Inspection contractors who look at quay walls, dams, intakes and ship hulls need an underwater robot that two people can carry to the edge and launch without a crane. The product is a tethered inspection ROV. It carries its own energy and shows the operator what it sees. Its buyer is a supplier of survey equipment, who adds instruments to suit each customer, so there must be room and access for them.

It must move and turn in every direction, hold its place over the bottom, and work in sea and fresh water. If power fails it must rise by itself. If the tether is cut or the console's stop button is pressed, the thrusters must stop. Depleted cells are recharged without opening the vehicle. It is rinsed, knocked about and repaired by its users with hand tools. It is a mid-priced professional product: cost matters, but less than getting the vehicle back.

| Target or limit | Value |
|---|---|
| Yearly volume | 100 |
| Depth | 200 m, IP68 |
| Size, length × width × height | at most 800 × 500 × 350 mm |
| Mass in air | at most 30 kg |
| Speed ahead, slack tether | at least 1 m/s |
| Running time | 1.3 h at a mean draw of 180 W |
| On-board supply, to suit the buyer's instruments | 14.8 V nominal |
| Camera | 4K, tilting at least 30° up and down |
| Light | at least 2,500 lm |
| Added instruments | 30 N in air |
| Pull on the tether, aft or upward | 450 N |
| A hand leaning on a thruster | 100 N |
| Tether, existing | M12 wet-mate plug, four cores: a data pair and a 24 V stop pair from the console |

**Design reasoning**

### What the water and the handlers ask

At 200 m the sea presses with 1,025 × 9.81 × 200 = 2.0 MPa. For speed I assume a frontal area of 0.41 × 0.31 m, without the thin tops of the handles, and a drag coefficient of 1.2, which gives 78 N at 1 m/s. The tether's 450 N is about twice the weight of a 23 kg vehicle. These set the hulls, the thrusters and the stern.

### Eight thrusters inside the frame

Four thrusters stand level at the corners and four stand upright, so every direction and rotation has its own mix. The level ones toe in by 33°. At 40 N each they ideally give 4 × 40 × cos 33° = 134 N ahead and 87 N sideways. At 45° both would be 113 N, but with the duct mouths in the same place the motor cans would stand about 16 mm outside the side plates. At 33° they end inside the plates' windows. The price is that the inner edge of each outward jet strikes a leg of the side plate.

The upright jets pass down through 96 mm holes in the deck. Round the 42 mm can that leaves 5,850 mm², more than the duct's 5,150 mm².

### A frame that weighs nothing in water

Two 15 mm side plates carry a 12 mm deck and a 12 mm bottom plate. All are routed from HDPE, which is slightly lighter than water; aluminium plates would need more float. Deck and bottom plate stand 4 mm deep in grooves, which take the vertical load, while M5 screws into cross nuts pull the joint together and hold it fore and aft. The side plates reach 353 mm from the middle, ahead of the camera. Their tops are the handles, bars of 25 × 15 mm. With half the weight on each, the stress is 113 N × 206 mm / 4 / 1,560 mm³ = 4 MPa. Their undersides lie 25 mm above the float's top, which puts the nearest foam about 44 mm away; I allow 30 mm for a finger in a work glove. Bars 30 mm lower would leave only about 23 mm, and a carrier could lose the grip and drop the vehicle. Deeper hollows in the float would also make room, but they cost lift.

### Lift on top, weight below

The float is one piece of rigid foam of 290 kg/m³, which crushes at about 7 MPa. At 100 a year a poured moulding costs little tooling and gives wells, recesses and draft in one go. Battery and ballast lie on the bottom plate. I estimate 40 mm between the centres of buoyancy and mass, so 23 × 9.81 × 0.04 = 9 N m rights the vehicle at 90°.

Eight stainless bars trim it to about 3 N of lift at sea. Fresh water takes away some 5.6 N; removing two bars returns 3.9 N, which leaves about 1.3 N.

### Two hulls, not one

One tube for electronics and battery would be about 480 mm long, in the 490 mm between the camera's cable and the tether bracket's foot. That leaves hardly any room for flanges, glands and cable bends, and each battery change would open the hull with all the electronics. So the battery has its own hull underneath.

Both hulls are stock 6061 tube with bored seal lands, hard anodised. The electronics tube, 114.3 × 4.76 mm, would buckle as a long tube at 2E/(1−ν²) × (t/D)³ = 11 MPa, the 82.55 × 3.18 mm battery tube at 9 MPa. The hoop stress at the lands is 30 and 36 MPa. The 20 mm electronics cap sees 39 MPa between its ports. Its 12 mm lid sees 52 MPa, roughly doubled at the edges of its holes. Each end has two O-rings, and two tie rods hold the hull together.

All cables and the depth sensor pass through the fixed front cap, which has eighteen ports; the lid's only port is for a vent. The tube therefore slides off aft and leaves the tray wired; the deck's slot is open to the stern for this.

### A motor that runs wet

A sealed motor needs a shaft seal that holds 2 MPa at 3,600 rpm. I flood the motor instead: potted stator, coated rotor, and a 6 mm stainless shaft in two water-lubricated polymer bushes. The magnets run between the bushes, which keeps the 0.5 mm air gap even.

The 78 mm propeller takes 0.33 N m at 3,600 rpm. The thrust face adds 40 N × 4.5 mm × 0.1 = 0.018 N m. The motor is rated at 0.35 N m and peaks at 0.6, so full thrust uses the whole rating even without the water's drag on the rotor, which must be measured to set the lasting throttle. In any straight run half of the working level thrusters turn backward, so the blades are equally thick on both sides of mid-chord. Four propellers of each hand cancel the torques.

At 800 thrusters a year, propellers and motor bases are injection-moulded in glass-filled PBT, with the bearing seats machined. The ducts are cut from an extrusion that includes the mounting foot. Cans are turned, and the upright thrusters' brackets are laser-cut.

### Looking up and down

Camera and two lamps share one milled holder, so the light follows the view. A sealed servo, rated at 1 N m with a peak of 2 N m, tilts it by 35° each way. The pod weighs no more than about 1.1 kg; 10 mm out of balance asks only 0.11 N m. The servo's hub runs in its own bush, so a knock on the pod goes into the yoke.

### Power, stop and what is bought

The 14.8 V, 18 Ah pack holds 266 Wh. Eight motors at 11 A take 88 A of its 90 A, so the autopilot limits the throttles. The tether's 24 V pair holds in a relay; a cut, a short or the button stops the drives and leaves camera and computer live. A sealed socket charges the pack in place. Motors, controllers, servo, computer, autopilot, camera and lamp modules, sonar, velocity log, glands and battery are bought. The velocity log measures speed over the bottom for holding station; the control for it isn't shown yet.

### Cables near propellers

Motor cables are tied to their cans, and those of the level thrusters are clipped under the deck. Three clips hold the camera's spare coil, and two more keep the tether's tail away from the upright ducts. Every motor is turned on its duct so that its cable leaves inboard. A cable that looped out through a side plate's window would stand up to 27 mm outside the screw heads and could catch, which could hold the vehicle under water.

### Pulling on the stern

The deck is split at the stern, so a 3 mm stainless angle bridges the slot and carries the tether. I estimate under 130 MPa in it at 450 N, still to be tested. The more loaded side of the deck takes 262 N at 104 mm from its groove, about 12 MPa over 96 mm of width.

### Building and opening it

Thrusters, hulls and pod are built as units. The open electronics, level thrusters and pod go on the deck, the battery hull on the bottom plate. Then come the side plates, the upright thrusters, wiring on the open tray, tube, tether bracket and float. To reach the electronics, the float, the bracket and two nuts come off. For the battery, two nuts come off and its front cap is drawn out.

### Check against the brief

- **Volume, 100 a year:** processes suit it; not costed.
- **Depth, 200 m and IP68:** the lid's 104 MPa at its holes stands against 276 for 6061-T6, the foam's 7 MPa against 2.0; seals and windows to be pressure-tested.
- **Size:** met at 705 × 412 × 338 mm over the screw heads, of 800 × 500 × 350.
- **Mass:** met at an estimated 23 kg of 30.
- **Speed:** 134 N ideal against 78 N; to be tested, since thrust falls with speed and in reverse.
- **Running time:** met on capacity; 1.3 h at 180 W uses 234 of 266 Wh, so a pack worn below 88% must be replaced.
- **Supply:** met, 14.8 V.
- **Camera:** met, 4K and ±35° for 30°.
- **Light:** met, 3,000 lm for 2,500.
- **Instruments:** met for strength; the bottom plate carries 30 N in place of ballast, at 30 × 376 / 4 / 3,264 mm³ = 0.9 MPa of HDPE's 25 or so. Room and access stay open: all eighteen ports are taken, so the cap needs spare ones, and the space must be laid out. Trim holds only if they weigh no more than about 15.6 N under water at sea, the weight of all the bars, or 15.6 − 3.9 = 11.7 N in fresh water, where two bars are already off. A heavier instrument must bring foam of its own to carry the excess.
- **Tether pull:** to be tested.
- **Hand load:** met. Pushed sideways at its lower lip, a level duct loads two of its screws with about 190 N each, 4 MPa under their heads, again of about 25; an upright one's bracket sees about 113 MPa of 276.
- **Tether and stop:** the M12 socket fits; the relay is specified but not drawn, so it must go onto the power board and the stop be tried. With that relay the vehicle cannot drive without its tether.
- **Rising without power:** to be trimmed in a tank, once the foam's loss of lift at 200 m is measured.

Other weak spots remain. Two throttle plugs can be swapped, which only a trial run shows; they need keys or numbers. Ducts and cans rely on their anodising; the three anodes serve only hulls and pod, so each duct and each can, which plastic keeps apart, needs its own.

design.py (build123d, millimetres) builds the pieces and their assembly, and ends with product, the parts list, where each made piece names the folder of its shop programs. Its other words: bodies: what moves as one, the first standing still; joins: how the copies of a body hold; joints: a tree, each at 0 in the pose drawn; cables: drawn only; order: each copy with the way it comes from, and how far; show: about six seconds of the product at work; carries: the load of its use; yearly: how many are made in a year; spec: the ratings, loads, sizes and flows of such a product; drives: what moves each axis; tools: tool points with their payload; balances: it walks, flies, swims or balances. Part 1 of 4:

FILE: design.py
"""Inspection ROV: open HDPE frame, foam float, eight ducted thrusters, tilting camera pod, two pressure hulls."""

import math
from collections import namedtuple
from functools import cache

from build123d import *


# ---------------------------------------------------------------- frame
PLATE = 12
SIDE_T = 15
INSIDE = 188  # half the width between the side plates
HOUSING, HOUSING_PLAY, HOUSING_PAST = 4, 0.2, 5  # the deck and the bottom plate stand in grooves of the side plates
EDGE_X = INSIDE + HOUSING
DECK_EDGE_Y, BOTTOM_EDGE_Y = 293, 264
EDGE_R = 2
BOTTOM_Z = 4
BOTTOM_TOP = BOTTOM_Z + PLATE
DECK_Z = 162
DECK_TOP = DECK_Z + PLATE
BRACKET_Y = 100
DECK_SCREWS_Y = (76, BRACKET_Y, 196, 228)
BOTTOM_SCREWS_Y = (160, 254)
CROSS_NUT_D, CROSS_NUT_L, CROSS_NUT_PRESS = 10, 10, 0.1  # each is pushed to the floor of a blind pocket
CROSS_NUT_X = INSIDE - 14
M5_CLEAR, M3_CLEAR = 5.5, 3.4
RAIL_Z, RAIL_HOLE_Y, RAIL_HOLE_D = 287, 180, 4
# Half outlines, as (along, up, corner radius) for the side plates and (across, along, corner radius) for the bottom plate and the deck
SIDE_OUTLINE = [(72, 338, 40), (114, RAIL_Z, 30), (282, RAIL_Z, 80), (366, 254, 28), (318, 176, 150), (311, 78, 110), (338, 27, 20), (323, 0, 8)]
HANDLE_WINDOW = [(56, 313, 20), (108, 252, 10), (66, 226, 20)]
UPPER_WINDOW = [(186, 259, 12), (284, 259, 26), (312, 230, 12), (290, 204, 12), (176, 204, 12)]
LOWER_WINDOW = [(128, 150, 12), (292, 150, 12), (282, 96, 120), (297, 32, 10), (88, 32, 12), (120, 108, 40)]
MIDDLE_WINDOW = [(70, 150, 12), (78, 108, 30), (48, 32, 12)]
BOTTOM_OUTLINE = [(168, 289, 10), (EDGE_X, BOTTOM_EDGE_Y, 0)]
BOTTOM_MIDDLE_WINDOW = [(54, 158, 8), (54, 256, 10)]
BOTTOM_SIDE_WINDOW = [(112, 102, 8), (160, 102, 10), (160, 244, 14), (148, 258, 14), (102, 258, 14), (90, 244, 14), (90, 160, 14)]
BOTTOM_SPARE_HOLES = [(73, 252), (124, 274), (137, 274)]
DECK_BOW = [(72, -295, 12), (100, -323, 22), (150, -323, 50), (EDGE_X, -DECK_EDGE_Y, 0)]
SLOT_X = 70  # the slot is open to the stern, so that the hull's tube slides off in place
DECK_STERN = [(EDGE_X, DECK_EDGE_Y, 0), (150, 323, 50), (SLOT_X, 323, 12)]
DECK_SLOT = [(SLOT_X, -160, 8), (35, -160, 6), (35, -204, 8), (68, -204, 8), (68, -276, 8)]
DECK_WELL_D = 96
WAY_D, SERVO_WAY = 18, (100, -250)  # a cable passes with its penetrator on
CLIP_PLACES = [(116, -212), (116, 212), (80, 10)]  # the level thrusters' cables lie in clips under the deck
TAIL_X, TAIL_CLIP_Y, TAIL_RAMP = 76, (-10, 105), (22, 55)  # two clips on the deck keep the tether socket's tail out of the heave ducts; past each it rises over a hull clamp
CLIP_SCREW, CLIP_FOOT, CLIP_W, CLIP_H, COIL_CLIP_H = 8.5, 2, 10, 5, 20
MOTOR_CABLE, POD_CABLE = 6, 4
# The camera's spare cable is coiled in three clips, so that no span of it is long enough to reach a blade
COIL_START, COIL_FLOOR, COIL_CROWN = (-44, -198), (-36, -278), (-14, -280)

# ---------------------------------------------------------------- thruster mounts: each duct has a foot, so that nothing stands in its jet
FOOT, FOOT_W, FOOT_T, FOOT_WALL = 53, 30, 5, 3  # from the axis to the sole, its width, its thickness, and that of its two legs
FOOT_SCREWS = (15, 34)  # across and along the thrust
FOOT_SEAT_D, FOOT_SEAT = 10.5, 3.5
BRACKET_T, BRACKET_LEG, BRACKET_HEAD, BRACKET_NOTCH_R = 4.76, 30, 34, 2.5
BRACKET_Z, BRACKET_PITCH = 118, 16

# ---------------------------------------------------------------- float
FLOAT_DENSITY = 0.29  # g/cm3: rigid closed-cell polyurethane that crushes at about 7 MPa, against 2 MPa at 200 m
FLOAT_TOP = 288
FLOAT_SIDE = 185
FLOAT_ROOF = 238  # underside over the hull
FLOAT_ROOF_Y = 208
FLOAT_STERN_Z = 208  # underside of the stern lobes
# Control rows from bow to stern: the crown's y, z and half width, then the y and z where the shoulder meets the side
FLOAT_ROWS = [(-327, DECK_TOP, 163, -315, DECK_TOP), (-327, 200, 163, -315, 200), (-327, 260, 163, -315, 238), (-298, FLOAT_TOP, 112, -294, 248),
              (-226, FLOAT_TOP, 112, -226, 248), (290, FLOAT_TOP, 112, 250, 248), (316, FLOAT_TOP, 112, 290, 248), (334, 272, 150, 314, 236),
              (334, 244, 150, 314, 218), (334, DECK_TOP, 150, 314, DECK_TOP)]
BOW_RECESS = [(88, -340, 0), (70, -224, 20)]
STERN_RECESS = [(68, 220, 30), (96, 345, 0)]
FLOAT_DRAFT, UNDERSIDE_DRAFT, FLOAT_WAIST = 1, 3.5, 248  # the outer sizes hold at the waist's height
RECESS_R, LOBE_R, WELL_R, SCALLOP_EDGE_R = 12, 5, 3, 6
WELL_X, WELL_Y, WELL_D, WELL_MOUTH = INSIDE - BRACKET_T - FOOT, 149, 114, 46
SCALLOP_X, SCALLOP_R = 165, 130
SERVO_POCKET = (133, -313, -239, 233, 12)  # x of its end, y from and to, z of its roof, corner radius
FLOAT_VENTS = [(0, 36), (-57, 24), (57, 24)]
FLOAT_MOUNTS = [(-100, 0), (100, 0), (-50, -100), (50, -100), (-50, 100), (50, 100)]
FLOAT_MOUNT_D, FLOAT_MOUNT_DEPTH = 7, 25
POST_X, POST_Y, POST_D, SLEEVE_D = 48, 180, 22.225, 16
SLEEVE_HOLE = 20  # at its mouth; the draft leaves 1 of play round the sleeve, for the deck grows more than the foam
BOLT_SEAT_D, BOLT_SEAT_Z, STUD_L = 25, FLOAT_TOP - 7, 25
BOLTED_POSTS = [(-POST_X, POST_Y), (POST_X, -POST_Y)]
WIDE_WASHER, NUT_WASHER = (8.4, 24, 2), (5.3, 15, 1.2)  # ISO 7093, M8 and M5

# ---------------------------------------------------------------- thruster: z along the shaft, 0 at the duct's mouth
LEVEL_X, LEVEL_Y, LEVEL_Z, TOE = 108, 295, DECK_Z - FOOT, 33
HEAVE_Z = 257
DUCT_D, DUCT_BORE, DUCT_L = 85, 81, 52
ARM_SCREW_Z, ARM_FRONT, ARM_BACK = -47.5, -40, -51
PROP_D, PROP_PITCH, BLADES, BLADE_SPAN = 78, 56, 3, 76  # 40 N and 0.33 N m at 3,600 rpm
BLADE_TURN = 60  # the flat of the bore lies between two blades
HUB_D, HUB_FRONT, HUB_BACK = 13, -13, -31
BLADE_Z = (HUB_FRONT + HUB_BACK) / 2
SPINNER_L, SPINNER_FLATS = 16, 11
COLLAR_BACK = HUB_BACK - 5
SHAFT_D, SEAT_D, SHAFT_FLAT, SHAFT_TIP = 6, 5, 1.6, -6
END_PLAY = 0.3
BUSH_D, BUSH_L, BUSH_FLANGE_D, BUSH_FLANGE = 8, 8, 12, 1
NECK_TIP = COLLAR_BACK - END_PLAY - BUSH_FLANGE
BASE_BACK, TUBE_END = -95, -122  # the ends of the can's spigot and of the bearing tube
RUNNER = (SEAT_D, BUSH_FLANGE_D, 1)  # a steel washer before the rotor's hub runs on the rear bush
SHOULDER_Z = TUBE_END - BUSH_FLANGE - END_PLAY
ROTOR_FRONT = SHOULDER_Z - RUNNER[2]
ROTOR_HUB_L, ROTOR_HUB_R, ROTOR_SCREW_Z, ROTOR_FLAT, ROTOR_FLAT_L = 9, 6, ROTOR_FRONT - 5.5, 2, 4
# The stator sits on the bearing tube, round the rear bush, and the bell reaches forward over it: the magnets run between the bushes
STATOR_D, STATOR_BORE, STACK_FRONT, STACK_L, AIR_GAP, BELL_D = 28, 12, -97, 22, 0.5, 35
GATE_SUNK, PROP_GATE, BASE_GATE = 0.6, (4, 3), (5.25, 2.4)  # each gate, as (radius, diameter), lies in a notch
CAN_D, CAN_BORE, CAN_FRONT, CAN_BACK, CAN_FLOOR = 42, 38, -87, -137, 2.5  # it only covers the motor, and ends inside the frame
CAN_SCREW_Z = (CAN_FRONT + BASE_BACK) / 2
STATOR_SCREW_R, STATOR_TURN, STATOR_FOOT, BRIDGE_W, BRIDGE_T, SCREW_WELL_D = 11, 135, (9, 6), 10, 3, 6.2
DRAIN_R, DRAIN_D, VENT_R, VENT_D = 15.5, 5, 10, 2.5  # the motor runs flooded: water enters at the tail, air leaves by the cone
ARM_TURN = 45
# The cable leaves a potted elbow of the stator midway between two arms, lies along the can and is tied to it
LEAD_W, LEAD_BACK, LEAD_PLAY, LEAD_R = 8, -94, 0.3, (CAN_D + MOTOR_CABLE) / 2
LEAD_SIDES = (0, 180, 180, 0, 270, 270, 270, 270)  # inboard
TIE_Z, TIE_W, TIE_T = -108, 4.8, 1.2
PROP_POSES = (85, 35, 60, 60, 70, 110, 10, 40)
RIGHT_HANDED = (1, 4, 6, 7)

# ---------------------------------------------------------------- hulls
# Each is a tube between a cap, which has all the ports, and a plain lid. Two tie rods draw them home, clock them in their rings and bond them to the anode.
Hull = namedtuple("Hull", "d wall land length rod_r flange_d recess y z")
POWER_D, POWER_FLOOR = 82.55, 4
MAIN = Hull(114.3, 4.763, 106.4, 280, 63, 138, 92, 55, DECK_Z + PLATE / 2)
POWER = Hull(POWER_D, 3.175, 77.8, 310, 47, 105, 60, 50, BOTTOM_TOP + POWER_FLOOR + POWER_D / 2)
MAIN_Z = MAIN.z
CAP_FLANGE, CAP_L, LID_PLATE, ROD_PAST = 6, 20, 12, 9
LEAD_IN, LEAD_IN_L = 0.7, 2.6
CORD, GROOVE_DEPTH, GROOVE_W, GROOVES_Z = 2.5, 2.05, 3.3, (-9.5, -14.5)  # static radial O-ring groove for 2.5 cord: 18% of squeeze and 2.3% of stretch
JACK_OUT, JACK_ANGLES = 1.9, (30, 210)  # two M3 screws in these threads bear on the tube's end and jack a cap off
PORT_D, PORT_STEM, PORT_NUT, PENETRATOR_HEAD = 10.2, 25, 4, 18  # M10 bulkhead fittings, each with a nut inside
PORT_PITCH, PORT_ROWS = 20, (29, 12, -15, -32)
POWER_PORT_R, VENT_PORT = 24, (0, 28)
ANODE_D, ANODE_T, POD_ANODE = 16, 6, (25, -18)
CLAMP_T, CLAMP_WALL, CLAMP_PLAY, CLAMP_LEAD_IN = 15, 7, 1.6, 1  # the play takes extruded tube 0.64 over size, out of round and anodised
HULL_BOLT_X, HULL_EAR, HULL_CLAMP_TOP = 80, 12, 234
POWER_SCREW_X, POWER_EAR, POWER_CLAMP_Y = 64, 14, -55
BATTERY_D, BATTERY_L, PAD_T, PAD_SQUEEZED = 74, 146, 10, 7
PAD_NOTCH_W, PAD_NOTCH_R, PAD_NOTCHES, SPACER_VENT_D = 8, 26, 3, 6  # air passes from the lid's recess along the pack to the vent plug
SPACER_D, SPACER_WALL = 75, 3.6  # PVC pipe; the pack's pigtail lies coiled in it
# The switch board faces the cap from three pillars; each heavy lead runs straight from its gland into a lug on a terminal
SWITCH_BOARD_D, PILLAR_L, PILLAR_FLATS, PILLAR_STUD, PILLAR_TAP, PILLAR_R, PILLAR_ANGLES = 65, 45, 5.5, 6, 10, 28.5, (90, 234, 306)
LEAD_TERMINAL, LUG_SCREW_Z = (10, 10, 11.5), 6.5
LUG_PALM, LUG_BARREL, LUG_L = (10, 1.5), (7, 10), 22  # tubular lug for 10 mm2 and M5: width and thickness, diameter and length, and from the hole to its end
PACK_PLUG, PACK_PLUG_AT, PACK_PLUG_PITCH, PACK_PLUG_HOLE = (21, 10.5, 36), (9, -14), 10.9, 3.8  # XT90, mated
CHARGE_PLUG, KEY_PLUG = (26, -3), (-21, -16)
TRAY_T, TRAY_HALF, TRAY_NECK, TRAY_NECK_Y = 2.28, 51.25, 30, -30
TRAY_FOOT, FOOT_BOLT_X, TRAY_SCREW = (2 * TRAY_NECK, 19.05, 6.35), 24, (12, 3)  # the tray's screws stand clear of the ports' stems
TRAY_WAY_X, TRAY_WAY_Y, TRAY_WAY_D = 39, (140, 158), 14
RING_D, RING_BORE, RING_T, RING_Y = 103, 91, 6, 169  # it steadies the tray's free end in the tube's raw bore, which may be as small as 103.5
TRAY_TONGUE, TRAY_BARB = 48.5, 0.8  # the ring gives and snaps over the tongue's barbs
PROBE, PROBE_R = (12, 6, 2), 47.5
GROMMET = (10, 17, 15.2, 1.5)  # bore, flange, lip, and their thickness
STANDOFF_L, TALL_STANDOFF_L, STANDOFF_D, PCB = 8, 18, 4.2, 1.6  # computer and modem stand high, so that their plugs pass over the fan
BOARD_W, BOARD_L, BOARD_Y = 62, 220, 75
BOARD_HOLES = [(x, y) for x in (-26, 26) for y in (-104, -12, 92)]
ESC_X, ESC_Y, ESC_SIZE = 41.5, (8, 44, 80, 116), (17, 32, 6)
INLET_X, INLET_Y = 10, -26
TERMINAL_PINS, TERMINAL_PIN_D = [(2.54 * i, 2.54 * j) for i in range(-2, 3) for j in range(-2, 3)], 1.5  # of each press-fit battery terminal
OUTLET_X, OUTLET_Y, OUTLET_PITCH, THROTTLE_X, THROTTLE_BACK = 23, (29, 53, 77, 101), 5, 13, 8
WET_PLUG_Y, LAMP_PLUG_X, SOUNDER_PLUG_X = 147, 22, 11
DRY_PLUG_Y, HARNESS_Y = 167, 178
DRY_PLUG_X = {"computer": 17.5, "modem": 8.5, "probe": 0, "fan": -8.5, "stop": -17.5}
COMPUTER_Y, FAN_Y, MODEM_Y, AUTOPILOT_Y = -10, 66, 111, 157  # the compass lies as far as it can from the battery's leads and the drivers
COMPUTER_HOLES, AUTOPILOT_HOLES, MODEM_HOLES, FAN_HOLES = (49, 58), (30.5, 30.5), (56, 36), (32, 32)
COMPUTER_SOCKETS, MODEM_SOCKET, USB_X, USB_Z, NETWORK_Z = 53, -22, 18, (5.2, 13.7), 8.5  # from each board's origin
USB_PLUG, USB_NOSE, NETWORK_PLUG, NETWORK_NOSE = (16, 8, 25), (12, 4.5, 9), (13, 10, 14), (11.7, 6.6, 13)  # USB-A and RJ45: the grip, and what is in the socket
FAN, FAN_WAY_D = (40, 40, 10), 36  # it blows through the tray, over the power board and the drivers, and round along the tube's wall

# ---------------------------------------------------------------- side bays and stern
BAY_X, BAY_WINDOW_D = 125, 68
SONAR_D, SONAR_L, SONAR_SCREWS = 56, 78, 28
LOG_D, LOG_L, LOG_FLANGE, LOG_SCREW_R = 66, 25, (88, 3), 39
# The bars leave it level and about 3 N light at sea; two come off for fresh water. Nuts hold up to three layers on studs whose heads are sunk in the plate's underside
BALLAST, BALLAST_PITCH, BALLAST_Y, BALLAST_LAYERS = (80, 38.1, 9.525), 60, (-82, 64), 2
BALLAST_STUD_L, STUD_SEAT_D, STUD_SEAT = 45, 14, 4
TETHER_Y, TETHER_T, TETHER_R, TETHER_W, TETHER_H, TETHER_PLUG = 300, 3.04, 4, 70, 44, (14, 28)
TETHER_SPAN, TETHER_FOOT, TETHER_END_H = 192, 42, 18  # an angle from end to end: it bridges the deck's slot, and takes a pull from above as well as from aft
TETHER_BOLT_X, TETHER_BOLT_Y = 84, (-34, -15)

# ---------------------------------------------------------------- camera pod: x along the tilt axis, y up, z along the line of sight
TILT_Y, TILT_Z, TILT_RANGE, STOP_R = -287, 215, 35, 16
HOLDER_HALF, HOLDER_T, HOLDER_CROWN, HOLDER_END, HOLDER_BOTTOM = 72, 24, 28, 16, -27
LAMP_X, LAMP_D, LAMP_BACK_D, LAMP_FRONT, LAMP_BACK = 48.5, 34, 38, 39, -27
LAMP_RIBS_Z, LAMP_RIB_W, LAMP_RIB_ROOT = (19, 24, 29), 1.3, 33  # the grooves round each barrel
LAMP_RIB_BREAK, LAMP_COLLAR_BREAK = 0.3, 0.5  # chamfers on the grooves' lips and the collar's front edge
LAMP_THREAD, LAMP_PITCH, LAMP_RING_L, LAMP_GLASS, LED_D, LED_L = 28, 0.75, 4.5, (24, 4), 20, 16
CAMERA_D, CAMERA_SEAT_D, CAMERA_FRONT, CAMERA_BACK = 42, 40, 41, -40
BEZEL_D, BEZEL_BORE, BEZEL_T, BEZEL_SCREW_R, BEZEL_TURN = 54, 26, 4, 22, -10
WINDOW, MODULE_D, MODULE_SEAT = (34, 6), 30, -12
ELBOW_L = 8
YOKE_T, YOKE_R, YOKE_X, YOKE_BASE, YOKE_LEG, YOKE_H = 3.04, 3.5, 84, (-7, 10), (-19, 39), 55
YOKE_SCREWS_X = (-54, -27, 0, 27, 54)
SERVO_CASE, SERVO_OFFSET, SERVO_HOLES = (37, 40, 20), 10, (49, 10)  # standard servo case with a 25-tooth spline
HORN_D, HORN_T, HORN_SCREW_R, JOURNAL_D = 25, 4, 8.5, 10
BEARING_T, BEARING_H, BEARING_BORE, SERVO_SPACER_T = 6.35, 28, 12, 8  # the horn runs in a bush, so that the servo gives only torque
PIVOT_T, PIVOT_SCREWS = 10.5, [(y, z) for y in (-12, 12) for z in (-6, 6)]
PIVOT_PIN, STOP_PIN = (8, 16, 6), (5, 14, 9)  # ISO 2338 dowels as (diameter, length, depth in the holder)

PITCH = {2.5: 0.45, 3: 0.5, 4: 0.7, 5: 0.8, 6: 1, 8: 1.25, 10: 1.5}
UP, DOWN = (0, 0, 1), (0, 0, -1)
BELOW = (Align.CENTER, Align.CENTER, Align.MAX)
ABOVE = (Align.CENTER, Align.CENTER, Align.MIN)
SIGNS = (-1, 1)

# A drilled hole. Tapped: d is the thread. Blind: it ends in the drill's point, two pitches past a thread. Sunk: the diameter of its countersink.
Bore = namedtuple("Bore", "at along d depth tapped blind sunk", defaults=(False, False, 0))
SUNK_HEAD = 2.24  # ISO 10642, in thread diameters


# ================================================================ features
def polar(r, angle):
    return r * math.cos(math.radians(angle)), r * math.sin(math.radians(angle))


def flipped(points, x=-1, y=1):
    return [(x * p[0], y * p[1], *p[2:]) for p in points]


def both_sides(half):
    return half + flipped(half)[::-1]


def rounded(points):
    """A polygon whose corners have the radii given with them."""
    with BuildSketch(mode=Mode.PRIVATE) as outline:
        with BuildLine():
            Polyline([p[:2] for p in points], close=True)
        make_face()
        for p in points:
            if len(p) > 2 and p[2]:
                fillet(outline.vertices().sort_by_distance((p[0], p[1], 0))[0], p[2])
    return outline.sketch


def lathe(profile, mode=Mode.ADD):
    """Revolves a closed (radius, z) profile about Z."""
    revolve(Plane.XZ * rounded(profile), Axis.Z, mode=mode)


def rod(d, z0, z1, at=(0, 0), mode=Mode.ADD):
    with Locations((*at, min(z0, z1))):
        Cylinder(d / 2, abs(z1 - z0), align=ABOVE, mode=mode)


def block(x, y, z, mode=Mode.ADD):
    with Locations((min(x), min(y), min(z))):
        Box(*(max(v) - min(v) for v in (x, y, z)), align=Align.MIN, mode=mode)


def hexagon(flats, z0, z1, mode=Mode.ADD):
    with BuildSketch(Plane.XY.offset(z0), mode=Mode.PRIVATE) as face:
        RegularPolygon(flats / 2, 6, major_radius=False)
    extrude(face.sketch, z1 - z0, mode=mode)


def core_of(h):
    """Diameter and full depth of the drill that makes a hole."""
    if not h.tapped:
        return h.d, h.depth
    return round(h.d - PITCH[h.d] + 0.01, 1), h.depth + 2 * PITCH[h.d] * h.blind


def drill(holes):
    cutters = []
    for h in holes:
        d, depth = core_of(h)
        steps = [(h.d / 2, h.depth)] + [(d / 2, h.depth), (d / 2, depth)] * (h.tapped and h.blind)
        mouth = [(h.sunk / 2 + 0.6, -0.6), (h.d / 2, (h.sunk - h.d) / 2)] if h.sunk else [(h.d / 2, -0.6)]
        profile = [(0, -0.6), *mouth, *steps, (0, depth + 0.3 * d * h.blind)]
        section = Face(Wire.make_polygon([(r, 0, z) for r, z in profile]))
        cutters.append(Solid.revolve(section, 360, Axis.Z).moved(Plane(h.at, z_dir=h.along).location))
    add(cutters, mode=Mode.SUBTRACT)


def radial(r, z, angles, d, depth, tapped=False, blind=False):
    return [Bore((*polar(r, a), z), (*polar(-1, a), 0), d, depth, tapped, blind) for a in angles]


def grid(size, y=0):
    return [(sx * size[0] / 2, y + sy * size[1] / 2) for sx in SIGNS for sy in SIGNS]


# ================================================================ frame
BRACKET_SCREWS_Y = [BRACKET_Y + s * BRACKET_PITCH / 2 for s in SIGNS]
SIDE_HOLES = [Bore((s * y, z, SIDE_T), DOWN, M5_CLEAR, SIDE_T) for s in SIGNS
              for ys, z in ((DECK_SCREWS_Y, DECK_Z + PLATE / 2), (BOTTOM_SCREWS_Y, BOTTOM_Z + PLATE / 2), (BRACKET_SCREWS_Y, BRACKET_Z)) for y in ys]
RAIL_HOLES = [Bore((s * RAIL_HOLE_Y, RAIL_Z, SIDE_T / 2), (0, -1, 0), RAIL_HOLE_D, 12, blind=True) for s in SIGNS]


def housings():
    with BuildSketch(mode=Mode.PRIVATE) as grooves:
        for z, y in ((DECK_Z, DECK_EDGE_Y), (BOTTOM_Z, BOTTOM_EDGE_Y)):
            with Locations((0, z + PLATE / 2)):
                SlotCenterToCenter(2 * (y + HOUSING_PAST), PLATE + HOUSING_PLAY)
    return grooves.sketch


def make_side_plate():
    """Its inner face is the upper one."""
    with BuildPart() as plate:
        with BuildSketch():
            add(rounded(both_sides(SIDE_OUTLINE)))
            for window in (both_sides(HANDLE_WINDOW), both_sides(MIDDLE_WINDOW), UPPER_WINDOW, flipped(UPPER_WINDOW), LOWER_WINDOW, flipped(LOWER_WINDOW)):
                add(rounded(window), mode=Mode.SUBTRACT)
        extrude(amount=SIDE_T, dir=UP)
        fillet(plate.edges().filter_by(Plane.XY), EDGE_R)
        extrude(Pos(0, 0, SIDE_T) * housings(), HOUSING, dir=DOWN, mode=Mode.SUBTRACT)
        drill(SIDE_HOLES + RAIL_HOLES)
    return plate.part


def cross_nut_spots(ys):
    return [(sx * CROSS_NUT_X, sy * y) for sx in SIGNS for sy in SIGNS for y in ys]


def cross_nut_pockets(ys):
    return [Bore((x, y, PLATE), DOWN, CROSS_NUT_D - CROSS_NUT_PRESS, CROSS_NUT_L) for x, y in cross_nut_spots(ys)]


def edge_holes(ys, edge=EDGE_X):
    return [Bore((math.copysign(edge, x), y, PLATE / 2), (-math.copysign(1, x), 0, 0), M5_CLEAR, edge - CROSS_NUT_X + CROSS_NUT_D, blind=True) for x, y in cross_nut_spots(ys)]


def through(spots, d, tapped=False, t=PLATE, sunk=0):
    return [Bore((x, y, t), DOWN, d, t, tapped, sunk=sunk) for x, y in spots]


def tube_end(hull, s):
    return hull.y + s * hull.length / 2


# One ring of each hull lies against a flange, and the rods' nuts clamp the two together
HULL_CLAMPS_Y = (tube_end(MAIN, -1) + CLAMP_T / 2, POST_Y)
POWER_CLAMPS_Y = (POWER_CLAMP_Y, tube_end(POWER, 1) - CLAMP_T / 2)
BAYS = [(s * BAY_X, 0) for s in SIGNS]
BALLAST_SPOTS = [(x, y) for x, _ in BAYS for y in BALLAST_Y]
BALLAST_SCREWS = [(x + s * BALLAST_PITCH / 2, y) for x, y in BALLAST_SPOTS for s in SIGNS]
POWER_SCREWS = [(s * POWER_SCREW_X, y) for y in POWER_CLAMPS_Y for s in SIGNS]
LOG_HOLES = [polar(LOG_SCREW_R, 45 + 90 * k) for k in range(4)]
LOG_SPOTS = [(BAY_X + x, y) for x, y in LOG_HOLES]
STUD_SEATS = [Bore((x, y, 0), UP, STUD_SEAT_D, STUD_SEAT) for x, y in BALLAST_SCREWS]
# A clip as its middle and the way to its screw: the first two of a side hold their cables across the deck, the third along it
CLIPS = [((s * x, y), way) for s in SIGNS for (x, y), way in zip(CLIP_PLACES, ((0, -1), (0, 1), (s, 0)))]
HANGING_CLIPS, STANDING_CLIPS = [(COIL_START, (0, 1)), (COIL_CROWN, (0, -1))], [(COIL_FLOOR, (0, 1))]
TAIL_CLIPS = [((TAIL_X, y), (1, 0)) for y in TAIL_CLIP_Y]
CLIP_SPOTS, FLOOR_CLIP_SPOTS, TAIL_CLIP_SPOTS = ([(x + CLIP_SCREW * u, y + CLIP_SCREW * v) for (x, y), (u, v) in clips] for clips in (CLIPS + HANGING_CLIPS, STANDING_CLIPS, TAIL_CLIPS))
BOTTOM_HOLES = [*cross_nut_pockets(BOTTOM_SCREWS_Y), *through(BALLAST_SCREWS + POWER_SCREWS, 5, True), *through(LOG_SPOTS + FLOOR_CLIP_SPOTS, 3, True),
                *through([(sx * x, sy * y) for sx in SIGNS for sy in SIGNS for x, y in BOTTOM_SPARE_HOLES], M5_CLEAR)]


def make_bottom_plate():
    with BuildPart() as plate:
        with BuildSketch():
            add(rounded(both_sides(BOTTOM_OUTLINE + flipped(BOTTOM_OUTLINE, 1, -1)[::-1])))
            for sy in SIGNS:
                add(rounded(flipped(both_sides(BOTTOM_MIDDLE_WINDOW), 1, sy)), mode=Mode.SUBTRACT)
                for sx in SIGNS:
                    add(rounded(flipped(BOTTOM_SIDE_WINDOW, sx, sy)), mode=Mode.SUBTRACT)
            with Locations(BAYS):
                Circle(BAY_WINDOW_D / 2, mode=Mode.SUBTRACT)
        extrude(amount=PLATE, dir=UP)
        fillet(plate.faces().sort_by(Axis.Z)[-1].edges(), EDGE_R)
        drill(BOTTOM_HOLES)
        drill(STUD_SEATS)
        drill(edge_holes(BOTTOM_SCREWS_Y))
    return plate.part


def level_plane(sx, sy):
    """A level thruster's own frame: z out of the duct's mouth, y toward its foot."""
    ahead = Vector(-sx * math.sin(math.radians(TOE)), sy * math.cos(math.radians(TOE)), 0)
    return Plane((sx * LEVEL_X, sy * LEVEL_Y, LEVEL_Z), x_dir=Vector(UP).cross(ahead), z_dir=ahead)


CORNERS = [(-1, -1), (1, -1), (-1, 1), (1, 1)]
LEVEL = [level_plane(*corner).location for corner in CORNERS]
HEAVE = [Plane((sx * WELL_X, sy * WELL_Y, HEAVE_Z), x_dir=(0, -sx, 0), z_dir=UP).location for sx, sy in CORNERS]
FOOT_GRID = grid(FOOT_SCREWS, -DUCT_L / 2)
FOOT_SPOTS = [tuple((place * Pos(x, 0, z)).position)[:2] for place in LEVEL for x, z in FOOT_GRID]
FOOT_SEATS = [Bore((x, y, PLATE), DOWN, FOOT_SEAT_D, FOOT_SEAT) for x, y in FOOT_SPOTS]
POSTS = grid((2 * POST_X, 2 * POST_Y))
BOW_POSTS, STERN_POSTS = POSTS[::2], POSTS[1::2]
HULL_BOLTS = [(s * HULL_BOLT_X, y) for y in HULL_CLAMPS_Y for s in SIGNS]
SONAR_HOLES = grid((SONAR_SCREWS, SONAR_SCREWS))
SONAR_SPOTS = [(x - BAY_X, y) for x, y in SONAR_HOLES]
TETHER_HOLES = [(s * TETHER_BOLT_X, y) for s in SIGNS for y in TETHER_BOLT_Y]
TETHER_BOLTS = [(x, TETHER_Y + y) for x, y in TETHER_HOLES]
YOKE_SPOTS = [(x, TILT_Y) for x in YOKE_SCREWS_X]
DECK_HOLES = [*cross_nut_pockets(DECK_SCREWS_Y), *through(FOOT_SPOTS + BOW_POSTS + HULL_BOLTS, M5_CLEAR), *through(TETHER_BOLTS, 5, True),
              *through(SONAR_SPOTS, M3_CLEAR), *through(YOKE_SPOTS + CLIP_SPOTS + TAIL_CLIP_SPOTS, 3, True), *through([SERVO_WAY, *BAYS], WAY_D)]
NOTCH_X, NOTCH_Y = INSIDE - BRACKET_T - 0.1, [BRACKET_Y + s * (BRACKET_LEG / 2 + BRACKET_NOTCH_R) for s in SIGNS]
BRACKET_NOTCH = [(EDGE_X, NOTCH_Y[0]), *((NOTCH_X, y, BRACKET_NOTCH_R) for y in NOTCH_Y), (EDGE_X, NOTCH_Y[1])]
DECK_EDGE_HOLES = edge_holes([y for y in DECK_SCREWS_Y if y != BRACKET_Y]) + edge_holes([BRACKET_Y], NOTCH_X)


def make_deck():
    with BuildPart() as deck:
        with BuildSketch():
            add(rounded(both_sides(DECK_BOW + flipped(BRACKET_NOTCH, 1, -1)[::-1] + BRACKET_NOTCH + DECK_STERN + DECK_SLOT)))
            with GridLocations(2 * WELL_X, 2 * WELL_Y, 2, 2):
                Circle(DECK_WELL_D / 2, mode=Mode.SUBTRACT)
        extrude(amount=PLATE, dir=UP)
        drill(DECK_HOLES)
        drill(FOOT_SEATS)
        drill(DECK_EDGE_HOLES)
    return deck.part


def flare(z):
    return (FLOAT_WAIST - z) * math.tan(math.radians(FLOAT_DRAFT))


def float_skin():
    """The float's outer body: a crown that droops at the bow, and a shoulder on each side that narrows toward the ends."""
    full = 0.55

    def shoulder(row, s):
        y, z, x, side_y, side_z = row
        net = [(x, y, z), (x + full * (FLOAT_SIDE - x), y, z), (FLOAT_SIDE, side_y + full * (y - side_y), side_z + full * (z - side_z)), (FLOAT_SIDE, side_y, side_z)]
        return [(s * (u + flare(w)), v + flare(w) * math.copysign(1, v), w) for u, v, w in net]

    spans = [FLOAT_ROWS[a:b] for a, b in ((0, 2), (1, 5), (4, 6), (5, 9), (8, 10))]
    faces = []
    for span in spans:
        crown = [[shoulder(row, s)[0] for s in SIGNS] for row in span]
        faces.append(Face(Wire.make_polygon(crown[0] + crown[1][::-1])) if len(span) == 2 else Face.make_bezier_surface(crown))
        faces += [Face.make_bezier_surface([shoulder(row, s) for row in span]) for s in SIGNS]
    for s in SIGNS:
        runs = [[shoulder(row, s)[-1] for row in span] for span in (*spans, [FLOAT_ROWS[-1], FLOAT_ROWS[0]])]
        faces.append(Face(Wire([Edge.make_line(*run) if len(run) == 2 else Edge.make_bezier(*run) for run in runs])))
    faces.append(Face(Wire([e for f in faces for e in f.edges() if e.bounding_box().max.Z < DECK_TOP + 0.01])))
    return Solid(Shell(faces))


def drafted(outline, z0, z1, draft=FLOAT_DRAFT):
    """Prisms that narrow by the draft on their way from z0 to z1."""
    return [Solid.extrude_taper(Pos(0, 0, z0) * (face if face.normal_at().Z * (z1 - z0) > 0 else -face), (0, 0, z1 - z0), draft) for face in outline.faces()]


def hull_room():
    """What the underside leaves free, over the hull and under the stern."""
    floor, far, lean = DECK_TOP - 30, 400, math.tan(math.radians(UNDERSIDE_DRAFT))
    steps = [(-FLOAT_ROOF_Y - lean * (FLOAT_ROOF - floor), floor), (-FLOAT_ROOF_Y, FLOAT_ROOF), (FLOAT_ROOF_Y, FLOAT_ROOF),
             (FLOAT_ROOF_Y + lean * (FLOAT_ROOF - FLOAT_STERN_Z), FLOAT_STERN_Z), (far, FLOAT_STERN_Z), (far, floor)]
    with BuildPart(mode=Mode.PRIVATE) as room:
        extrude(Plane.YZ * rounded(steps), far, both=True)
    return room.part


def servo_room():
    x, y0, y1, roof, r = SERVO_POCKET
    return drafted(rounded(both_sides([(x, y0, r), (x, y1, r)])), DECK_TOP - 30, roof, UNDERSIDE_DRAFT)[0]


def make_float():
    def new_edges_above(z):
        return [e for e in foam.edges(Select.NEW) if e.bounding_box().max.Z > z + 1]

    def sink(outline, floor=DECK_TOP - 2):
        add(drafted(outline, FLOAT_TOP + 2, floor), mode=Mode.SUBTRACT)

    with BuildPart() as foam:
        add(float_skin())
        sink(rounded(both_sides(BOW_RECESS)) + rounded(both_sides(STERN_RECESS)))
        fillet(new_edges_above(DECK_TOP), RECESS_R)
        add(hull_room(), mode=Mode.SUBTRACT)
        fillet([e for e in foam.faces().sort_by(Axis.Z)[0].edges() if e.center().Y < -FLOAT_ROOF_Y - LOBE_R], LOBE_R)
        # Wells: round, drawn out to a point so that they open through the side
        with BuildSketch(mode=Mode.PRIVATE) as wells:
            with GridLocations(2 * WELL_X, 2 * WELL_Y, 2, 2):
                Circle(WELL_D / 2)
            u, v = polar(WELL_D / 2, WELL_MOUTH)
            mouth = [(WELL_X, WELL_Y), (WELL_X + u, WELL_Y + v), (WELL_X + (WELL_D / 2) ** 2 / u, WELL_Y), (WELL_X + u, WELL_Y - v)]
            for sx, sy in CORNERS:
                add(rounded(flipped(mouth, sx, sy)))
        sink(wells.sketch, FLOAT_ROOF - 2)
        fillet(new_edges_above(FLOAT_ROOF), WELL_R)
        # Room for the fingers behind each handle
        with BuildSketch(mode=Mode.PRIVATE) as scallops:
            with GridLocations(2 * (SCALLOP_X + SCALLOP_R), 1, 2, 1):
                Circle(SCALLOP_R)
        sink(scallops.sketch, FLOAT_ROOF - 2)
        fillet(new_edges_above(FLOAT_ROOF), SCALLOP_EDGE_R)
        add(servo_room(), mode=Mode.SUBTRACT)
        with BuildSketch(mode=Mode.PRIVATE) as holes:
            for spot, d in [*(((x, 0), d) for x, d in FLOAT_VENTS), *((spot, SLEEVE_HOLE) for spot in POSTS)]:
                with Locations(spot):
                    Circle(d / 2)
        sink(holes.sketch, FLOAT_ROOF - 2)
        for spots, d, floor in ((POSTS, BOLT_SEAT_D, BOLT_SEAT_Z), (FLOAT_MOUNTS, FLOAT_MOUNT_D, FLOAT_TOP - FLOAT_MOUNT_DEPTH)):
            with BuildSketch(mode=Mode.PRIVATE) as seats:
                with Locations(spots):
                    Circle(d / 2)
            sink(seats.sketch, floor)
    return foam.part


def post_profile(foot):
    """From the top of a post that stands at the height foot."""
    top, shoulder = BOLT_SEAT_Z - foot, FLOAT_ROOF - foot
    return [(SLEEVE_D / 2 - 1, top), (SLEEVE_D / 2, top - 1), (SLEEVE_D / 2, shoulder), (POST_D / 2, shoulder), (POST_D / 2, 0)]


def post_holes(foot):
    return [Bore((0, 0, BOLT_SEAT_Z - foot), DOWN, 8, 20, True, True), Bore((0, 0, 0), UP, 5, 15, True, True)]


def post(foot):
    with BuildPart() as pillar:
        lathe([(0, BOLT_SEAT_Z - foot), *post_profile(foot), (0, 0)])
        drill(post_holes(foot))
    return pillar.part


def make_float_post():
    return post(DECK_TOP)


def make_stern_post():  # it stands on the hull's aft ring
    return post(HULL_CLAMP_TOP)


BALLAST_HOLES = through([(s * BALLAST_PITCH / 2, 0) for s in SIGNS], M5_CLEAR, t=BALLAST[2])


def make_ballast():
    with BuildPart() as bar:
        Box(*BALLAST, align=ABOVE)
        drill(BALLAST_HOLES)
    return bar.part


def bent_angle(t, r, foot, rise):
    """The section of a sheet bent up at the origin: its foot runs toward -x on y = 0, its upright's outside lies on x = 0."""
    return rounded([(-foot, 0), (0, 0, r + t), (0, rise), (-t, rise), (-t, t, r), (-foot, t)])


TETHER_CORNER, TETHER_EYE_D, TETHER_PLUG_D, TETHER_SLOT = 6, 16, 12.2, 7  # the socket's tail drops in through the slot
TETHER_UPRIGHT = [(TETHER_SPAN / 2, TETHER_END_H, TETHER_CORNER), (TETHER_W / 2, TETHER_H, 20)]


def tether_cutouts():
    """In the upright, as (x, height)."""
    x, z = TETHER_PLUG
    with BuildSketch(mode=Mode.PRIVATE) as cutouts:
        with Locations((-x, z)):
            Circle(TETHER_EYE_D / 2)
        with Locations((x, z)):
            Circle(TETHER_PLUG_D / 2)
            Rectangle(TETHER_SLOT, TETHER_H, align=(Align.CENTER, Align.MIN))
    return cutouts.sketch


def make_tether_bracket():
    half = TETHER_SPAN / 2
    with BuildPart() as bracket:
        extrude(Plane.YZ * bent_angle(TETHER_T, TETHER_R, TETHER_FOOT, TETHER_H), half, both=True)
        extrude(Plane.XZ * rounded(both_sides([(half, 0), *TETHER_UPRIGHT])), TETHER_FOOT, both=True, mode=Mode.INTERSECT)
        fillet(bracket.edges().filter_by(Axis.Z).group_by(Axis.Y)[0], TETHER_CORNER)
        extrude(Plane.XZ * tether_cutouts(), TETHER_T, both=True, mode=Mode.SUBTRACT)
        drill(through(TETHER_HOLES, M5_CLEAR, t=TETHER_T))
    return bracket.part


# ================================================================ thruster
ARM_ANGLES = (0, 90, 180, 270)
TAPPING_D, TAPPING_L, TAPPING_PILOT, TAPPING_CLEAR, RIM = 2.2, 9.5, 1.8, 2.4, 0.5
DUCT_HOLES = radial(DUCT_D / 2, ARM_SCREW_Z, [a + ARM_TURN for a in ARM_ANGLES], TAPPING_CLEAR, 3)
FOOT_HOLES = [Bore((x, FOOT, z), (0, -1, 0), 5, FOOT_T, True) for x, z in FOOT_GRID]


def duct_section(bore):
    """A ring with a hollow foot."""
    with BuildSketch(mode=Mode.PRIVATE) as section:
        add(rounded(both_sides([(FOOT_W / 2, 0), (FOOT_W / 2, FOOT, 1.5)])))
        add(rounded(both_sides([(FOOT_W / 2 - FOOT_WALL, 0), (FOOT_W / 2 - FOOT_WALL, FOOT - FOOT_T, 1)])), mode=Mode.SUBTRACT)
        Circle(DUCT_D / 2)
        fillet([v for v in section.vertices() if v.Y > 1 and abs(math.hypot(v.X, v.Y) - DUCT_D / 2) < 0.01], 1.5)
        Circle(bore / 2, mode=Mode.SUBTRACT)
    return section.sketch


def make_duct():
    with BuildPart() as duct:
        extrude(duct_section(DUCT_BORE), DUCT_L, dir=DOWN)
        ends = duct.faces().filter_by(Plane.XY)
        chamfer([edge for end in ends for wire in (end.outer_wire(), end.inner_wires().sort_by(SortBy.LENGTH)[-1]) for edge in wire.edges()], RIM)
        drill(DUCT_HOLES + FOOT_HOLES)
    return duct.part


ARM_R, SPIGOT_R = DUCT_BORE / 2 - 0.05, CAN_BORE / 2 - 0.05
BORE_WAIST, STATOR_SEAT_R, STATOR_SEAT_FRONT = -78, STATOR_BORE / 2 - 0.02, STACK_FRONT + 0.5
STATOR_SEAT = [(STATOR_SEAT_R - RIM, TUBE_END), (STATOR_SEAT_R, TUBE_END + RIM), (STATOR_SEAT_R, STATOR_SEAT_FRONT)]
BASE_HOLES = radial(ARM_R, ARM_SCREW_Z, ARM_ANGLES, TAPPING_PILOT, 7.5, blind=True) + radial(SPIGOT_R, CAN_SCREW_Z, ARM_ANGLES, TAPPING_PILOT, 6.5)
STATOR_SCREWS = [polar(s * STATOR_SCREW_R, STATOR_TURN) for s in SIGNS]
BRIDGE_HOLES = [Bore((*p, CAN_FRONT + BRIDGE_T), DOWN, M3_CLEAR, BRIDGE_T) for p in STATOR_SCREWS]
BUSH_SEATS = [Bore((0, 0, z), way, BUSH_D, BUSH_L - BUSH_FLANGE + 0.5, blind=way == DOWN) for z, way in ((NECK_TIP, DOWN), (TUBE_END, UP))]


def gate_notch(gate, z):
    block((0, HUB_D), (-gate[1] / 2 - 0.4, gate[1] / 2 + 0.4), (z - GATE_SUNK, z), Mode.SUBTRACT)


def screw_wells(width):
    """For the heads of the stator's screws; they reach outward, to core out the bridge."""
    with BuildSketch(mode=Mode.PRIVATE) as wells:
        with PolarLocations(STATOR_SCREW_R + 1, 2, STATOR_TURN):
            SlotCenterToCenter(2, width)
    return wells.sketch


@cache
def moulded_base():
    """Neck, bearing tube, cone and spigot, with four arms that reach forward to the duct. A bridge across the cone stiffens the tube and takes the stator's screws."""
    r = BUSH_D / 2 - 0.2
    with BuildPart() as base:
        lathe([(r, NECK_TIP), (HUB_D / 2, NECK_TIP), (7.2, -64, 15), (CAN_D / 2, -85), (CAN_D / 2, CAN_FRONT), (SPIGOT_R, CAN_FRONT), (SPIGOT_R - 0.1, BASE_BACK + 0.6),
               (SPIGOT_R - 0.7, BASE_BACK), (16.5, BASE_BACK), (16.3, -82.5, 3), (8.1, -69.9, 0.6), (6.8, -69.9, 0.6), (6.25, TUBE_END), (r, TUBE_END), (3.35, BORE_WAIST)])
        with BuildPart(mode=Mode.PRIVATE) as arm:
            with BuildSketch(Plane.XY.offset(CAN_FRONT)):
                Rectangle(2 * DUCT_D, 3.6)
            extrude(amount=ARM_FRONT - CAN_FRONT + 1, taper=0.6)
            with BuildSketch(Plane.XZ):
                add(rounded([(12, -73), (28, ARM_FRONT), (37, ARM_FRONT), (37, ARM_BACK), (32, ARM_BACK), (CAN_D / 2 - 0.1, CAN_FRONT + 0.2), (18.5, -83)]))
            extrude(amount=5, both=True, mode=Mode.INTERSECT)
            with BuildSketch(Plane.XY.offset(ARM_BACK)):
                with Locations((36.7, 0)):
                    Rectangle(10, 5)
            extrude(amount=ARM_FRONT - ARM_BACK, taper=1)
            lathe([(0, ARM_FRONT), (ARM_R - 0.11, ARM_FRONT), (ARM_R, ARM_BACK), (ARM_R, BASE_BACK), (0, BASE_BACK)], Mode.INTERSECT)
        with PolarLocations(0, len(ARM_ANGLES)):
            add(arm.part)
        with BuildPart():  # bosses for the can's screws
            with BuildSketch(Plane.XY.offset(BASE_BACK + 1)):
                with PolarLocations(15.3, len(ARM_ANGLES)):
                    Rectangle(3.6, 4.6)
            extrude(amount=20, taper=-0.6)
            lathe([(0, -70), (9.5, -70), (18, -83), (18, BASE_BACK), (0, BASE_BACK)], Mode.INTERSECT)
        with BuildPart():  # the bridge
            with BuildSketch(Plane.XY.offset(CAN_FRONT)):
                Rectangle(CAN_D, BRIDGE_W, rotation=STATOR_TURN)
            extrude(amount=20, taper=-0.6)
            lathe([(5, -69), (9, -69), (18, -83), (18, CAN_FRONT), (5, CAN_FRONT)], Mode.INTERSECT)
        extrude(Pos(0, 0, CAN_FRONT + BRIDGE_T) * screw_wells(SCREW_WELL_D), 22, taper=-0.6, mode=Mode.SUBTRACT)
        with BuildSketch(Plane.XY.offset(BASE_BACK)):  # the way out for the stator's elbow
            with PolarLocations(SPIGOT_R, 1, ARM_TURN):
                Rectangle(LEAD_W, LEAD_W + 2 * LEAD_PLAY)
        extrude(amount=CAN_FRONT - BASE_BACK, taper=0.6, mode=Mode.SUBTRACT)
        for s in SIGNS:
            rod(VENT_D, NECK_TIP, BASE_BACK, polar(s * VENT_R, ARM_TURN), Mode.SUBTRACT)
        gate_notch(BASE_GATE, NECK_TIP)
    return base.part


def make_thruster_base():
    with BuildPart() as base:
        add(moulded_base())
        lathe([*STATOR_SEAT, (STATOR_BORE, STATOR_SEAT_FRONT), (STATOR_BORE, TUBE_END)], Mode.SUBTRACT)
        drill(BASE_HOLES + BRIDGE_HOLES + BUSH_SEATS)
    return base.part


CAN_INSIDE = CAN_BACK + CAN_FLOOR
CAN_TAIL_HOLES = [Bore((*polar(s * DRAIN_R, STATOR_TURN), CAN_BACK), UP, DRAIN_D, CAN_FLOOR) for s in SIGNS]
CAN_SIDE_HOLES = radial(CAN_D / 2, CAN_SCREW_Z, ARM_ANGLES, TAPPING_CLEAR, 3)
CAN_OUTSIDE = [(CAN_D / 2 - 1.5, CAN_BACK), (CAN_D / 2, CAN_BACK + 1.5), (CAN_D / 2, CAN_FRONT)]
CAN_ROOM = [(CAN_BORE / 2 + 0.4, CAN_FRONT), (CAN_BORE / 2, CAN_FRONT - 0.4), (CAN_BORE / 2, CAN_INSIDE)]


def make_motor_can():
    with BuildPart() as can:
        lathe([*CAN_OUTSIDE, *CAN_ROOM, (0, CAN_INSIDE), (0, CAN_BACK)])
        with BuildSketch(Plane.XY.offset(CAN_FRONT)):
            with PolarLocations(CAN_BORE / 2, 1, ARM_TURN):
                Rectangle(LEAD_W, LEAD_W + 2 * LEAD_PLAY)
        extrude(amount=CAN_FRONT - LEAD_BACK + LEAD_PLAY, dir=DOWN, mode=Mode.SUBTRACT)
        drill(CAN_TAIL_HOLES + CAN_SIDE_HOLES)
    return can.part


SHAFT_BACK, SHAFT_THREAD = ROTOR_FRONT - ROTOR_HUB_L, 4
JOURNAL_R, HUB_SEAT_R, ROTOR_SEAT_R = SHAFT_D / 2 - 0.03, SEAT_D / 2 - 0.03, SEAT_D / 2 - 0.01
SHAFT_NOSE = [(SHAFT_THREAD / 2 - 0.5, SHAFT_TIP), (SHAFT_THREAD / 2, SHAFT_TIP - 0.5), (SHAFT_THREAD / 2, HUB_FRONT - 2), (HUB_SEAT_R, HUB_FRONT - 2.5),
              (HUB_SEAT_R, COLLAR_BACK), (JOURNAL_R - 0.15, COLLAR_BACK), (JOURNAL_R, COLLAR_BACK - 0.4)]

SHAFT_TAIL = [(ROTOR_SEAT_R - 0.3, SHAFT_BACK), (ROTOR_SEAT_R, SHAFT_BACK + 0.8), (ROTOR_SEAT_R, SHOULDER_Z), (JOURNAL_R, SHOULDER_Z)]
FLAT_END = HUB_BACK - 1


def make_propeller_shaft():
    with BuildPart() as shaft:
        lathe([(0, SHAFT_TIP), *SHAFT_NOSE, *SHAFT_TAIL[::-1], (0, SHAFT_BACK)])
        block((SHAFT_FLAT, SHAFT_D), (-SHAFT_D, SHAFT_D), (SHAFT_TIP, FLAT_END), Mode.SUBTRACT)
        block((ROTOR_FLAT, SHAFT_D), (-SHAFT_D, SHAFT_D), [ROTOR_SCREW_Z + s * ROTOR_FLAT_L / 2 for s in SIGNS], Mode.SUBTRACT)
    return shaft.part


def make_shaft_collar():
    with BuildPart() as collar:
        rod(HUB_D, HUB_BACK, COLLAR_BACK)
        chamfer(collar.edges().filter_by(GeomType.CIRCLE), RIM)
        rod(SEAT_D, HUB_BACK, COLLAR_BACK, mode=Mode.SUBTRACT)
    return collar.part


SPINNER_TIP = HUB_FRONT + SPINNER_L
SPINNER_PROFILE = [(0, SPINNER_TIP), (3, SPINNER_TIP, 2.6), (HUB_D / 2, HUB_FRONT + 6, 12), (HUB_D / 2, HUB_FRONT)]
SPINNER_HOLE = Bore((0, 0, HUB_FRONT), UP, SHAFT_THREAD, 8.5, True, True)
SPINNER_GRIP = 3.5


def make_spinner():
    with BuildPart() as spinner:
        lathe([*SPINNER_PROFILE, (0, HUB_FRONT)])
        for s in SIGNS:
            block((-HUB_D, HUB_D), (s * SPINNER_FLATS / 2, s * HUB_D), (HUB_FRONT + SPINNER_GRIP, SPINNER_TIP), Mode.SUBTRACT)
        drill([SPINNER_HOLE])
    return spinner.part


def blade_height(angle, hand):
    return BLADE_Z + hand * PROP_PITCH * angle / 360


def radial_section(points, angle):
    return Face(Wire.make_polygon([(*polar(r, angle), z) for r, z in points]))


def propeller(hand):
    """Three round paddles on a helix, thickest at the root and in mid-chord, on a hub with a D bore."""
    root, tip, reach = 3.6, 1.5, BLADE_SPAN / 2 + 4
    with BuildPart() as blade:
        sections = []
        for k in range(-3, 4):
            z, t = blade_height(k * reach / 3, hand), (1 - 0.42 * (k / 3) ** 2) / 2
            sections.append(radial_section([(4, z - t * root), (42, z - t * tip), (42, z + t * tip), (4, z + t * root)], k * reach / 3))
        loft(sections)
        with BuildSketch(Plane.XY.offset(HUB_BACK)) as paddle:
            with BuildLine():
                edge = CenterArc((0, 0), PROP_D / 2, -BLADE_SPAN / 2, BLADE_SPAN)
                Polyline(edge @ 0, (0, 0), edge @ 1)
            make_face()
            fillet(paddle.vertices().group_by(Axis.X)[-1], 13)
        extrude(amount=HUB_FRONT - HUB_BACK, dir=UP, mode=Mode.INTERSECT)
    with BuildPart() as screw:
        lathe([(0, HUB_FRONT), (HUB_D / 2 - 0.2, HUB_FRONT), (HUB_D / 2 - 0.1, BLADE_Z), (HUB_D / 2 - 0.2, HUB_BACK), (0, HUB_BACK)])
        with PolarLocations(0, BLADES, BLADE_TURN):
            add(blade.part)
        fillet([e for e in screw.edges(Select.NEW) if e.length > 3], 0.8)
        with BuildSketch(Plane.XY.offset(BLADE_Z)):
            Circle(SEAT_D / 2 + 0.03)
            with Locations((SHAFT_FLAT + 0.06, 0)):
                Rectangle(SEAT_D, SEAT_D, align=(Align.MIN, Align.CENTER), mode=Mode.SUBTRACT)
        extrude(amount=HUB_FRONT - BLADE_Z + 1, both=True, taper=-0.6, mode=Mode.SUBTRACT)
        gate_notch(PROP_GATE, HUB_FRONT)
    return screw.part


def make_right_propeller():
    return propeller(1)


def make_left_propeller():
    return propeller(-1)


BRACKET_OUTLINE = [(BRACKET_Y - BRACKET_LEG / 2, BRACKET_Z - 8, 5), (BRACKET_Y + BRACKET_LEG / 2, BRACKET_Z - 8, 5), (BRACKET_Y + BRACKET_LEG / 2, DECK_TOP + 4, 6),
                   (WELL_Y + BRACKET_HEAD / 2, HEAVE_Z - DUCT_L - 3, 6), (WELL_Y + BRACKET_HEAD / 2, HEAVE_Z - 1, 3), (WELL_Y - BRACKET_HEAD / 2, HEAVE_Z - 1, 3),
                   (WELL_Y - BRACKET_HEAD / 2, FLOAT_ROOF - 6, 10), (BRACKET_Y - BRACKET_LEG / 2, DECK_TOP + 14, 10)]
BRACKET_HOLES = [*((y, BRACKET_Z) for y in BRACKET_SCREWS_Y), (BRACKET_Y, DECK_Z + PLATE / 2)]


def bracket_sinks(hand):
    return through([(hand * (WELL_Y + x), HEAVE_Z + z) for x, z in FOOT_GRID], M5_CLEAR, t=BRACKET_T, sunk=5 * SUNK_HEAD)


def make_heave_bracket():
    """It lies on the side plate's inner face, passes through a notch of the deck, and carries a duct's foot. Drawn as (along, up), with its outer face on top."""
    with BuildPart() as bracket:
        extrude(rounded(BRACKET_OUTLINE), BRACKET_T, dir=UP)
        drill(through(BRACKET_HOLES, M5_CLEAR, t=BRACKET_T) + bracket_sinks(1))
    return bracket.part


def make_left_heave_bracket():
    with BuildPart() as bracket:
        add(make_heave_bracket())
        mirror(about=Plane.YZ, mode=Mode.REPLACE)
    return bracket.part


# ================================================================ pressure hulls
def tube_land(hull):
    """One end of a tube from its face inward: the lead-in for the O-rings, and the seal land, bored 0.8 a side so that any tube cleans up."""
    end, r, depth = hull.length / 2, hull.land / 2, CAP_L - CAP_FLANGE + 0.5
    return [(r + LEAD_IN, end), (r, end - LEAD_IN_L), (r, end - depth), (hull.d / 2 - hull.wall, end - depth - 2)]


def hull_tube(hull):
    half = [(hull.d / 2, hull.length / 2 - RIM), (hull.d / 2 - RIM, hull.length / 2), *tube_land(hull)]
    with BuildPart() as tube:
        lathe(half + flipped(half, 1, -1)[::-1])
    return tube.part


def make_electronics_tube():
    return hull_tube(MAIN)


def make_battery_tube():
    return hull_tube(POWER)


def spigot_r(hull):
    return hull.land / 2 - 0.05


def groove_r(hull):
    return hull.land / 2 - GROOVE_DEPTH


def flange_flat(hull):
    return hull.d / 2 + 0.75


def rod_spots(hull):
    return both_sides([(hull.rod_r, 0)])


def cap_spigot(hull):
    r = spigot_r(hull)
    return [(r - RIM, -CAP_L), (r, 1 - CAP_L), (r, -CAP_FLANGE), (hull.flange_d / 2 - RIM, -CAP_FLANGE), (hull.flange_d / 2, RIM - CAP_FLANGE)]


def lid_recess(hull):
    return [(hull.recess / 2 + RIM, -CAP_L), (hull.recess / 2, RIM - CAP_L), (hull.recess / 2, -LID_PLATE), (0, -LID_PLATE)]


def flange_holes(hull):
    return [*(Bore((*p, 0), DOWN, M5_CLEAR, CAP_FLANGE) for p in rod_spots(hull)),
            *(Bore((*polar(hull.land / 2 + JACK_OUT, a), 0), DOWN, 3, CAP_FLANGE, True) for a in JACK_ANGLES)]


def port_holes(spots, plate=CAP_L):
    return [Bore((*p, 0), DOWN, PORT_D, plate) for p in spots]


def hull_end(hull, holes, recessed=False):
    """A flange with two flats, whose ears stand out from the tube for the rods and the fingers, and a spigot with two O-ring grooves."""
    with BuildPart() as cap:
        lathe([(0, 0), (hull.flange_d / 2 - RIM, 0), (hull.flange_d / 2, -RIM), *cap_spigot(hull)[::-1], *(lid_recess(hull) if recessed else [(0, -CAP_L)])])
        for z in GROOVES_Z:
            lathe([(groove_r(hull), z), (hull.d, z), (hull.d, z - GROOVE_W), (groove_r(hull), z - GROOVE_W)], Mode.SUBTRACT)
        for s in SIGNS:
            block((-hull.d, hull.d), (s * flange_flat(hull), s * hull.d), (0, -CAP_L), Mode.SUBTRACT)
        drill(holes + flange_holes(hull))
    return cap.part


def main_port(row, column):
    return column * PORT_PITCH, PORT_ROWS[row]


MAIN_PORTS = [main_port(row, k - (count - 1) / 2) for row, count in enumerate((4, 5, 5, 4)) for k in range(count)]
DEPTH_PORT, INLET_PORTS = main_port(1, 0), [main_port(3, s / 2) for s in SIGNS]
LEAD_PORTS = [polar(POWER_PORT_R, a) for a in (126, 54)]
SWITCH_PORT, CHARGE_PORT, BREATHER_PORT = (polar(POWER_PORT_R, a) for a in (198, -18, 270))
MAIN_CAP_HOLES, POWER_CAP_HOLES = port_holes(MAIN_PORTS), port_holes([*LEAD_PORTS, SWITCH_PORT, CHARGE_PORT, BREATHER_PORT])
ANODE_HOLE = Bore((0, 0, 0), DOWN, 3, 7, True, True)
MAIN_LID_HOLES, POWER_LID_HOLES = [*port_holes([VENT_PORT], LID_PLATE), ANODE_HOLE], [ANODE_HOLE]
TRAY_CAP_HOLES = [Bore((s * FOOT_BOLT_X, -TRAY_FOOT[2] / 2, -CAP_L), UP, 3, 9, True, True) for s in SIGNS]
PILLARS = [polar(PILLAR_R, a) for a in PILLAR_ANGLES]
SWITCH_CAP_HOLES = [Bore((*p, -CAP_L), UP, 3, 9, True, True) for p in PILLARS]


def make_electronics_cap():
    return hull_end(MAIN, MAIN_CAP_HOLES + TRAY_CAP_HOLES)


def make_electronics_lid():
    return hull_end(MAIN, MAIN_LID_HOLES, recessed=True)


def make_battery_cap():
    return hull_end(POWER, POWER_CAP_HOLES + SWITCH_CAP_HOLES)


def make_battery_lid():
    return hull_end(POWER, POWER_LID_HOLES, recessed=True)


def ear_holes(x, top, depth):
    return [Bore((s * x, top, CLAMP_T / 2), (0, -1, 0), M5_CLEAR, depth) for s in SIGNS]
